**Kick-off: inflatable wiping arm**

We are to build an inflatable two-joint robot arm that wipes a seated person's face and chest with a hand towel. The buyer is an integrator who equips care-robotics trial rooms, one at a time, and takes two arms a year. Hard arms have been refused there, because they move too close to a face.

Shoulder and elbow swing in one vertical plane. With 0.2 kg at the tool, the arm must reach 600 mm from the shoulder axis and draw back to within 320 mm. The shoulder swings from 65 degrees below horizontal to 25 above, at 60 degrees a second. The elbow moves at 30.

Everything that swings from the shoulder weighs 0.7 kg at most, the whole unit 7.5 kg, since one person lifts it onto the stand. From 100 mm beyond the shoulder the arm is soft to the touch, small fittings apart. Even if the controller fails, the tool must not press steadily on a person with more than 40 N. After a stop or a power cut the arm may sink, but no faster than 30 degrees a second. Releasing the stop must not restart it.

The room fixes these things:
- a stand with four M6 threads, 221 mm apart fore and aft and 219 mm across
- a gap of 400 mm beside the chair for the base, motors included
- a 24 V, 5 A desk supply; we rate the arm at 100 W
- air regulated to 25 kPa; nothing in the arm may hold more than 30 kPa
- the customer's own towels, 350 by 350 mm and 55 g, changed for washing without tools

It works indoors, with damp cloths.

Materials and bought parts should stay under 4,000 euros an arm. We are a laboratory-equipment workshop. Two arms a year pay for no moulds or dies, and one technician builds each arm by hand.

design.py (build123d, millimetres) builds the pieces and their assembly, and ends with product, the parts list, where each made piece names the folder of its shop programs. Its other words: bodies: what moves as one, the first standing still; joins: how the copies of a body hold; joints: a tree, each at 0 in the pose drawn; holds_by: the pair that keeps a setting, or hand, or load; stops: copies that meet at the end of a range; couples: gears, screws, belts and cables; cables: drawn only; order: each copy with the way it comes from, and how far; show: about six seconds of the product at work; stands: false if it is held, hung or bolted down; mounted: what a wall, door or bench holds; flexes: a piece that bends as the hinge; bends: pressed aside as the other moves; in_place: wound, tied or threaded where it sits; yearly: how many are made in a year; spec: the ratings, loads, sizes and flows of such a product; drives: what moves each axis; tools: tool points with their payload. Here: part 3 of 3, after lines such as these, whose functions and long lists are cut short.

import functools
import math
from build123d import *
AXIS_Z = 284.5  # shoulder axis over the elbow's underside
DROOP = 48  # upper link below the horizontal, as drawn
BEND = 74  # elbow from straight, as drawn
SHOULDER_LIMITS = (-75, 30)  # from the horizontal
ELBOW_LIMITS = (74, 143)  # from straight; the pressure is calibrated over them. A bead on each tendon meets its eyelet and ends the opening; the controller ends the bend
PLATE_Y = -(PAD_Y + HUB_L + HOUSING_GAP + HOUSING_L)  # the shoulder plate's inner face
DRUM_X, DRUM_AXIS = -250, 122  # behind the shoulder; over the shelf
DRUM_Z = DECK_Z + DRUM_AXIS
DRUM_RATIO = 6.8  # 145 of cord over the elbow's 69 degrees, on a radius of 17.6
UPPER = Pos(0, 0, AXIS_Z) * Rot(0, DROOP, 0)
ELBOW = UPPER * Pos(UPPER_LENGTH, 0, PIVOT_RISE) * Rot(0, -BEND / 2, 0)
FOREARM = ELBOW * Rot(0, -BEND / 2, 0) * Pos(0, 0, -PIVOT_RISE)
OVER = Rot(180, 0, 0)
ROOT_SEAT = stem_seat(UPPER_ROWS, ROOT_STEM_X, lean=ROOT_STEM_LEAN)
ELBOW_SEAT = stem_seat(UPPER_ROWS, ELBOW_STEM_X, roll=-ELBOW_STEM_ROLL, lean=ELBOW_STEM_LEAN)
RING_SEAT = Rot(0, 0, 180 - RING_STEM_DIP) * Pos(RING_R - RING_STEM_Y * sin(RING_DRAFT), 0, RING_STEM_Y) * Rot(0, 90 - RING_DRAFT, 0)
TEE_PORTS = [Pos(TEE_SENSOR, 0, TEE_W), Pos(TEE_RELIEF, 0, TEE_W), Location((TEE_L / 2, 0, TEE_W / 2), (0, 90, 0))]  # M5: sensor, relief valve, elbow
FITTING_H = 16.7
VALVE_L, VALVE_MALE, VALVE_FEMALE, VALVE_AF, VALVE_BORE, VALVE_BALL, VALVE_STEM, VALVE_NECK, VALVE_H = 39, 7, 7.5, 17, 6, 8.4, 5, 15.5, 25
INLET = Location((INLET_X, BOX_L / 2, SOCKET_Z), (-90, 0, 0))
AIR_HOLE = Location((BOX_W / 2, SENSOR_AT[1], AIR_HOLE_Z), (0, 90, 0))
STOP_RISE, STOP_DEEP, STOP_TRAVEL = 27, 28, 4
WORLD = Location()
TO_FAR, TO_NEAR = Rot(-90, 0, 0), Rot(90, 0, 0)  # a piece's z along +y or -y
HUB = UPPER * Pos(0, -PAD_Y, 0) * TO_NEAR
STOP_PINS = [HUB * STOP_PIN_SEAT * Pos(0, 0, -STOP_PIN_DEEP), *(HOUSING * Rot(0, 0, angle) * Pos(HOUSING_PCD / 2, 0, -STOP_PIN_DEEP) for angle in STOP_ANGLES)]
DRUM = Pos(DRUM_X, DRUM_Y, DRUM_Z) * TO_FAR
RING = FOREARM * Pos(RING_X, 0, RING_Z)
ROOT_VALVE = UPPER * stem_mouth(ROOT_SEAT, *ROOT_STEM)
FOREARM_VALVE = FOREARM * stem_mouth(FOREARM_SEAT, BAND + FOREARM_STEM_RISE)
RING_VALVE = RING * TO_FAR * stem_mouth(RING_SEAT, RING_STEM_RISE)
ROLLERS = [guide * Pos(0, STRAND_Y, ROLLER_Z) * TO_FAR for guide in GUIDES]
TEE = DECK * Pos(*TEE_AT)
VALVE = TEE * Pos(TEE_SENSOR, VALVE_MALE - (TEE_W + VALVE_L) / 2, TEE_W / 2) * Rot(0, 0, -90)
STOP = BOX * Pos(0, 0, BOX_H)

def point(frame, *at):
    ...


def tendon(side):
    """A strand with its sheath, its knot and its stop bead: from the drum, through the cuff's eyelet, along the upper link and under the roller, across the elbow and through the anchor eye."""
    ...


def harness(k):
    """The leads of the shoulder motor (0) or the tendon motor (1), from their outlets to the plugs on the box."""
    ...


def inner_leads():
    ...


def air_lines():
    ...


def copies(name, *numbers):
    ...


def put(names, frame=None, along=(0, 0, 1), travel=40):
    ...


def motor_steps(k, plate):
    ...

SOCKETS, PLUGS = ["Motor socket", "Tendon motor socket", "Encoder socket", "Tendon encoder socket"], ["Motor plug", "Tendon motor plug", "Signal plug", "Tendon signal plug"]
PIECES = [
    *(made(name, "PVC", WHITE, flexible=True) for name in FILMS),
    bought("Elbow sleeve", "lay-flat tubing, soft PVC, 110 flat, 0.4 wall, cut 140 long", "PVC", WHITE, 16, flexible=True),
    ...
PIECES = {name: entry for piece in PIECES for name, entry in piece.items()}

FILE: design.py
# Radio-frequency welds. Stems go on the single skins. The laps on the bottom skins follow while the top skins are off, over an electrode in the open sleeve or skirt.
# The seams lie outside, between two flat electrodes; they come last, and run over the folded edges of sleeve and dividers.
WELDS = [
    ("Root stem-1", "Upper top skin-1"), ("Elbow stem-1", "Upper bottom skin-1"), ("Ring stem-1", "Ring far skin-1"),
    ("Elbow sleeve-1", "Upper bottom skin-1"), ("Upper divider-1", "Upper bottom skin-1"), ("Elbow sleeve-1", "Forearm bottom skin-1"), ("Divider-1", "Forearm bottom skin-1"),
    ("Upper top skin-1", "Upper bottom skin-1"), ("Forearm top skin-1", "Forearm bottom skin-1"), ("Ring near skin-1", "Ring far skin-1"),
]
# Polyurethane cement, as on inflatable boats: for the bands, and where a lap closes a chamber and no electrode can get behind it. The air loads those laps with 0.03 MPa of shear.
# Guide blocks and anchor eyes are also sewn through their feet, against peeling, before their bands go on.
CEMENTED = [
    ("Guide doubler-1", "Upper top skin-1"), ("Guide band-1", "Guide doubler-1"), ("Stem band-1", "Forearm top skin-1"), ("Forearm stem-1", "Stem band-1"), ("Anchor band-1", "Forearm top skin-1"),
    *((name, "Guide band-1") for name in copies("Guide block", 1, 2)), *((name, "Anchor band-1") for name in copies("Anchor eye", 1, 2)),
    ("Elbow sleeve-1", "Upper top skin-1"), ("Upper divider-1", "Upper top skin-1"), ("Elbow sleeve-1", "Forearm top skin-1"), ("Divider-1", "Forearm top skin-1"),
    ("Ring near skin-1", "Forearm bottom skin-1"), ("Ring far skin-1", "Forearm bottom skin-1"),
]

product = {
    "name": "Inflatable tendon arm with wiping towel",
    "yearly": 2,
    "pieces": PIECES,
    "bodies": {
        "base": ["Shelf-1"],
        "upper link": ["Motor shaft-1", "Hub-1", *copies("Hub dowel", 1, 2), "Stop pin-1", *copies("Hub bearing inner ring", 1, 2), "Bearing spacer-1", "Hub circlip-1", *copies("Saddle washer", 1, 2, 3, 4), *copies("Saddle screw", 1, 2, 3, 4), "Saddle-1", "Cuff cap-1", *copies("Cuff screw", 1, 2, 3, 4), *copies("Cuff nut", 1, 2, 3, 4), *copies("Eyelet", 1, 2), *copies("Cuff liner", 1, 2), *copies("Cuff rim", 1, 2),
                       "Upper top skin-1", "Upper bottom skin-1", "Upper divider-1", "Guide doubler-1", "Guide band-1", *copies("Guide block", 1, 2), *copies("Roller pin", 1, 2), *copies("Roller inner ring", 1, 2), "Root stem-1", "Root valve-1", "Elbow stem-1", "Elbow sleeve-1"],
        "forearm": ["Forearm top skin-1", "Forearm bottom skin-1", "Divider-1", "Stem band-1", "Anchor band-1", *copies("Anchor eye", 1, 2), "Forearm stem-1", "Ring near skin-1", "Ring far skin-1", "Ring stem-1", *copies("Plug valve", 1, 2), *copies("Handle cup", 1, 2), "Handle screw-1", "Handle nut-1", "Towel-1", "Rear binding-1", "Near binding-1", "Far binding-1", "Towel corner-1", "Corner binding-1"],
        "drum": ["Motor shaft-2", "Drum-1", *copies("Tendon winding", 1, 2), "Bearing inner ring-1"],
        "near roller": ["Roller outer ring-1"],
        "far roller": ["Roller outer ring-2"],
        "valve handle": ["Valve handle-1"],
        "stop head": ["Stop button head-1"],
    },
    "joins": [
        *([*pair, "weld"] for pair in WELDS), *([*pair, "glue"] for pair in CEMENTED),
        ["Root valve-1", "Root stem-1", "press"], ["Plug valve-1", "Forearm stem-1", "press"], ["Plug valve-2", "Ring stem-1", "press"],  # barbed; the air pushes on each with 0.3 N
        ["Cuff liner-1", "Upper top skin-1", "glue"], ["Cuff liner-2", "Upper bottom skin-1", "glue"],  # the cuff only squeezes the liner, between its rims
        *([rim, half, "glue"] for rim in copies("Cuff rim", 1, 2) for half in copies("Cuff liner", 1, 2)),
        ["Eyelet-1", "Saddle-1", "glue"], ["Eyelet-2", "Cuff cap-1", "glue"],
        *(join for n in (1, 2) for join in ([f"Roller pin-{n}", f"Guide block-{n}", "glue"], [f"Roller inner ring-{n}", f"Roller pin-{n}", "press"])),
        *([name, "Hub-1", "press"] for name in (*copies("Hub bearing inner ring", 1, 2), *copies("Hub dowel", 1, 2), "Stop pin-1")), *([name, "Bearing housing-1", "press"] for name in copies("Stop pin", 2, 3)),
        *([name, "Towel-1", "press"] for name in copies("Handle cup", 1, 2)),  # tucked in by hand
        *([name, "Shelf-1", "press"] for name in copies("Dowel", *range(1, 7))),
        ["Bearing outer ring-1", "Bearing plate-1", "glue"], ["Bearing inner ring-1", "Drum-1", "press"],
        *([name, "Drum-1", "linked"] for name in copies("Tendon winding", 1, 2)),
        *([f"Encoder plug-{n}", f"Encoder-{n}", "press"] for n in (1, 2)),  # they latch; the latch is not drawn
        ["Pressure sensor-1", "Drive board-1", "solder"],
    ],
    "joints": [
        {"name": "shoulder", "type": "hinge", "on": "base", "moves": "upper link", "at": [0, PLATE_Y, AXIS_Z], "axis": [0, -1, 0], "range": [limit + DROOP for limit in SHOULDER_LIMITS]},
        {"name": "elbow", "type": "hinge", "on": "upper link", "moves": "forearm", "at": point(ELBOW, 0, 0, 0), "axis": [0, -1, 0], "range": [limit - BEND for limit in ELBOW_LIMITS], "flexes": "Elbow sleeve-1"},
        {"name": "drum", "type": "hinge", "on": "base", "moves": "drum", "at": [DRUM_X, 0, DRUM_Z], "axis": [0, -1, 0]},
        *({"name": name, "type": "hinge", "on": "upper link", "moves": name, "at": point(place, 0, 0, 0), "axis": [0, -1, 0]} for name, place in zip(("near roller", "far roller"), ROLLERS)),
        {"name": "fill valve", "type": "hinge", "on": "base", "moves": "valve handle", "at": point(VALVE, 0, 0, 0), "axis": [0, 0, 1], "range": [0, 90], "holds_by": ["Shut-off valve-1", "Valve handle-1"]},
        {"name": "stop button", "type": "slide", "on": "base", "moves": "stop head", "at": point(STOP, 0, 0, STOP_RISE), "axis": [0, 0, -1], "range": [0, STOP_TRAVEL], "holds_by": ["Stop button-1", "Stop button head-1"]},
    ],
    "stops": [{"joint": "shoulder", "at": limit + DROOP, "between": ["Stop pin-1", name]} for limit, name in zip(SHOULDER_LIMITS, copies("Stop pin", 2, 3))],
    # The ratio runs from 4.5 to 7.3 with the tendon's lever, and the shoulder's swing takes up cord too; the controller allows for both. The mean is listed
    "couples": [{"follows": "drum", "drive": "elbow", "ratio": DRUM_RATIO, "cable": True}],
    "bends": [[name, "Plug valve-1"] for name in ("Guide doubler-1", "Guide band-1")],  # in the last 4 degrees of a full bend, the forearm's valve on its soft stem dents the upper link
    # Each motor gives 2.1 N m an ampere, above the 0.3 A that turn it idle. The shoulder's bridge gives 2.0 A at most; weight and payload ask 2.2 N m.
    # The tendon's gives 1.14 A: 100 N at the drum and 75 past eyelets and rollers, on a lever of 111 (open), 128 (at 120 degrees) and 79 (fully bent).
    # Weight, payload and the chamber's air ask 2.7 N m at the elbow, and 5 when the links flatten each other. Until they meet and bear its thrust, the controller
    # holds the pull, by the measured current, under the 58 N that the neck's air bears: 6.4 N m on the open elbow. The 5.9 of the full bend are listed.
    "drives": [
        {"joint": "shoulder", "by": ["Gearhead-1", "Motor shaft-1"], "rated": 3.6, "peak": 3.6, "speed": 60},
        {"joint": "elbow", "by": ["Gearhead-2", "Motor shaft-2"], "rated": 3.5, "peak": 5.9, "speed": 30, "with": "shoulder"},
    ],
    "tools": [{"on": "Handle cup-1", "at": point(RING, 0, 0, 0), "payload_kg": 0.2}],
    # Supply: 24 V, 5 A from a desk supply, through the DC socket to J1 and fuse F1.
    # Motor rail, 24 V, 3.2 A at most: F1, D4, bridges U1 (shoulder, 2.0 A) and U2 (tendon, 1.14 A), then the NO contacts of relays K1 and K2 (5 A).
    # Stop circuit, 24 V, 41 mA: F1, J2, the stop button's NC contact, the start button's NO contact (J7) with K3's own contact beside it, then the coils of K1, K2 and K3, and a divider that keeps both bridges awake and is read by A1.
    # Logic rail, 5 V, 0.1 A: D6 and converter U3, ahead of the stop button; it feeds controller A1, converter U4, pressure sensor U5 and both encoders.
    # Shoulder motor: U1, K1, J3, GX16-2, grey cable, red and black leads. Its encoder: twisted lead, GX16-4, J5, A1.
    # Tendon motor: U2, K2, J4, GX16-3, grey cable, red and black leads. Its encoder: twisted lead, GX16-5, J6, A1. Both bridges report current and faults to A1.
    # No two plugs on the board are alike: J1 is a Mini-Fit Jr (9 A), J2 a Micro-Fit (8.5 A), J3 and J4 are VH of 2 and 3 ways (10 A), J5, J6 and J7 XH of 4, 5 and 2.
    # Elbow chamber: stem, 4 mm tube, tee block with shut-off and relief valves, 4 mm tube, U5, U4, A1.
    # Air: 25 kPa from a regulator outside, at the tee block and at the three stems' valves; every chamber blows off at 27.5, within 2. The tube is cemented into the elbow's stem, and the sheaths into the guide blocks.
    # When the stop button is struck or the supply fails, the bridges shut off, K1 and K2 part the motors from them and short them, and the arm sinks against them at 25 degrees a second at most.
    # Homing, at low current: the shoulder is let down onto its lower stop pin, and the elbow's angle is read from its chamber's pressure once the tendon is taut.
    "cables": [*tendon(-1), *tendon(1), *harness(0), *harness(1), *inner_leads(), *air_lines()],
    "order": [
        put("Shelf-1"), put(copies("Dowel", *range(1, 7)), WORLD, travel=15),
        {"group": "tee", "steps": [put("Tee block-1"), put(["Shut-off valve-1", "Valve handle-1"], VALVE, (1, 0, 0), 15), put("Fill fitting-1", VALVE, (1, 0, 0), 15), put(["Tube fitting-1", "Relief valve-1"], WORLD, travel=15), put("Tube fitting-2", WORLD, (1, 0, 0), 15)]},
        put("@tee", WORLD), put(copies("Tee screw", 1, 2), WORLD, travel=50),
        {"group": "shoulder drive", "steps": [*motor_steps(0, "Shoulder plate-1"),
                                              {"group": "spindle", "steps": [put("Hub-1"), put(copies("Hub dowel", 1, 2), HUB, (0, 0, -1), 10), put("Stop pin-1", STOP_PINS[0], travel=12),
                                                                             {"group": "housing", "steps": [put("Bearing housing-1"), put(copies("Stop pin", 2, 3), HUB, (0, 0, -1), 12)]}, put("@housing", HUB),
                                                                             put(["Hub bearing inner ring-1", "Hub bearing outer ring-1"], HUB, travel=30), put("Bearing spacer-1", HUB, travel=20), put(["Hub bearing inner ring-2", "Hub bearing outer ring-2"], HUB, travel=15), put("Hub circlip-1", HUB, travel=10)]},
                                              put("@spindle", HUB, (0, 0, -1)), put(copies("Housing screw", 1, 2, 3, 4), HUB, (0, 0, -1), 50),
                                              {"group": "saddle", "steps": [put("Saddle-1"), put("Eyelet-1", UPPER, (-1, 0, 0), 15)]}, put("@saddle", HUB, (0, 0, -1)), put(copies("Saddle washer", 1, 2, 3, 4), HUB, (0, 0, -1), 15), put(copies("Saddle screw", 1, 2, 3, 4), HUB, (0, 0, -1), 30)]},
        put("@shoulder drive", WORLD),
        {"group": "tendon drive", "steps": [*motor_steps(1, "Tendon plate-1"), put("Drum guard-1", DRUM), put(copies("Guard screw", 1, 2), DRUM, (0, 0, -1), 25),
                                            {"group": "drum", "steps": [put("Bearing plate-1"), put(["Bearing inner ring-1", "Bearing outer ring-1"], DRUM, (0, 0, -1), 15), put("Drum guard-2", DRUM, (0, 0, -1)), put(copies("Guard screw", 3, 4), DRUM, travel=25), put("Drum-1", DRUM, (0, 0, -1), 60), {"put": copies("Tendon winding", 1, 2), "in_place": "wound"}]},
                                            put("@drum", DRUM, travel=60)]},
        put("@tendon drive", WORLD, travel=160), put(copies("Foot screw", *range(1, 10)), WORLD, (0, 0, -1), 30),
        put(copies("Standoff", 1, 2, 3, 4), WORLD, travel=15),
        {"group": "board", "steps": [put("Drive board-1"), put("Pressure sensor-1", WORLD, travel=15)]}, put("@board", WORLD), put(copies("Board screw", 1, 2, 3, 4), WORLD, travel=15),
        {"group": "box", "steps": [put("Drive box-1"), put([f"{name}-1" for name in SOCKETS], WORLD, (0, 1, 0), 20), put(copies("Socket nut", 1, 2, 3, 4), WORLD, (0, -1, 0), 20), put("Supply socket-1", INLET, travel=25), put("Supply socket nut-1", INLET, (0, 0, -1), 22),
                                   put(["Stop button-1", "Stop button head-1"], WORLD), put("Stop button nut-1", WORLD, (0, 0, -1), 70), put("Start button-1", WORLD), put("Start button nut-1", WORLD, (0, 0, -1), 70), put("Grommet-1", AIR_HOLE, travel=10)]},
        put("@box", WORLD, travel=80), put(copies("Box screw", 1, 2, 3, 4), WORLD, travel=85), put(copies("Stand bolt", 1, 2, 3, 4), WORLD),
        put([f"{name}-1" for name in PLUGS], WORLD, (0, -1, 0), 20), put(copies("Encoder plug", 1, 2), WORLD, (-1, 0, 0), 12),
        {"group": "arm", "steps": [
            put("Upper bottom skin-1"), put("Elbow stem-1", UPPER * OVER * ELBOW_SEAT, travel=15), put("Upper divider-1", UPPER, travel=70), put("Elbow sleeve-1", UPPER, travel=70),
            {"group": "forearm bottom", "steps": [put("Forearm bottom skin-1"), put("Divider-1", FOREARM, travel=70)]}, put("@forearm bottom", FOREARM, (0, 0, -1), 50),
            {"group": "upper top", "steps": [put("Upper top skin-1"), put("Root stem-1", UPPER * ROOT_SEAT, travel=15), put("Guide doubler-1", UPPER, travel=60),
                                             {"group": "guide", "steps": [put("Guide band-1"), put(copies("Guide block", 1, 2), UPPER, travel=15), *(step for n, place in enumerate(ROLLERS, 1) for step in (put([f"Roller inner ring-{n}", f"Roller outer ring-{n}"], UPPER, travel=15), put(f"Roller pin-{n}", place, travel=12)))]},
                                             put("@guide", UPPER, travel=60)]}, put("@upper top", UPPER, travel=40),
            {"group": "forearm top", "steps": [put("Forearm top skin-1"), put("Stem band-1", FOREARM, travel=60), put("Forearm stem-1", FOREARM, travel=15),
                                               {"group": "anchor", "steps": [put("Anchor band-1"), put(copies("Anchor eye", 1, 2), FOREARM, travel=15)]}, put("@anchor", FOREARM, travel=60)]}, put("@forearm top", FOREARM, travel=40),
            {"group": "ring", "steps": [put("Ring far skin-1"), put("Ring stem-1", RING * TO_FAR * RING_SEAT, travel=15), put("Ring near skin-1", WORLD, (0, -1, 0), 15)]}, put("@ring", FOREARM, (0, 0, -1), 30),
            put("Root valve-1", ROOT_VALVE, travel=12), put("Plug valve-1", FOREARM_VALVE, travel=12), put("Plug valve-2", RING_VALVE, travel=12),
            put("Cuff liner-1", UPPER, travel=70), put("Cuff liner-2", UPPER, (0, 0, -1), 70), {"put": copies("Cuff rim", 1, 2), "in_place": "wound"}]},
        put("@arm", WORLD, (0, 1, 0), 80),
        {"group": "cap", "steps": [put("Cuff cap-1"), put("Eyelet-2", UPPER, (-1, 0, 0), 15)]}, put("@cap", WORLD, (0, 1, 0), 70), put(copies("Cuff screw", 1, 2, 3, 4), WORLD, (0, -1, 0), 25), put(copies("Cuff nut", 1, 2, 3, 4), WORLD, (0, 1, 0), 15),
        put("Handle cup-1", WORLD, (0, -1, 0)), put("Handle cup-2", WORLD, (0, 1, 0)), put("Handle screw-1", WORLD, (0, -1, 0), 60), put("Handle nut-1", WORLD, (0, 1, 0), 50),
        {"put": copies("Towel", 1) + [f"{name}-1" for name in ("Towel corner", "Rear binding", "Near binding", "Far binding", "Corner binding")], "in_place": "wound"},
    ],
    "show": [
        {"move": {"shoulder": 33, "elbow": 10}, "seconds": 1.3},
        {"move": {"shoulder": 10, "elbow": 0}, "seconds": 1},
        {"move": {"shoulder": 54, "elbow": 0}, "seconds": 1.6},
        {"move": {"shoulder": 14, "elbow": 30}, "seconds": 1.6},
        {"move": {"shoulder": 0, "elbow": 0}, "seconds": 1},
    ],
    "stands": False,
    "mounted": ["Shelf-1", *copies("Stand bolt", 1, 2, 3, 4)],
    "spec": {
        "grams": 6500,
        "volts": 24,
        "watts": 100,
        "loads": [{"in": "Tee block-1", "bar": 0.3}, {"joint": "shoulder", "newton_metres": 3.6}],
        "flows": [{"of": "air", "bar": 0.25, "in": point(VALVE, VALVE_L / 2 + FITTING_H - 1, 0, 0), "out": point(TEE * TEE_PORTS[2], 0, 0, FITTING_H - 1), "open": {"fill valve": 90}, "shut": {"fill valve": 0}, "bore": 2}],
    },
}
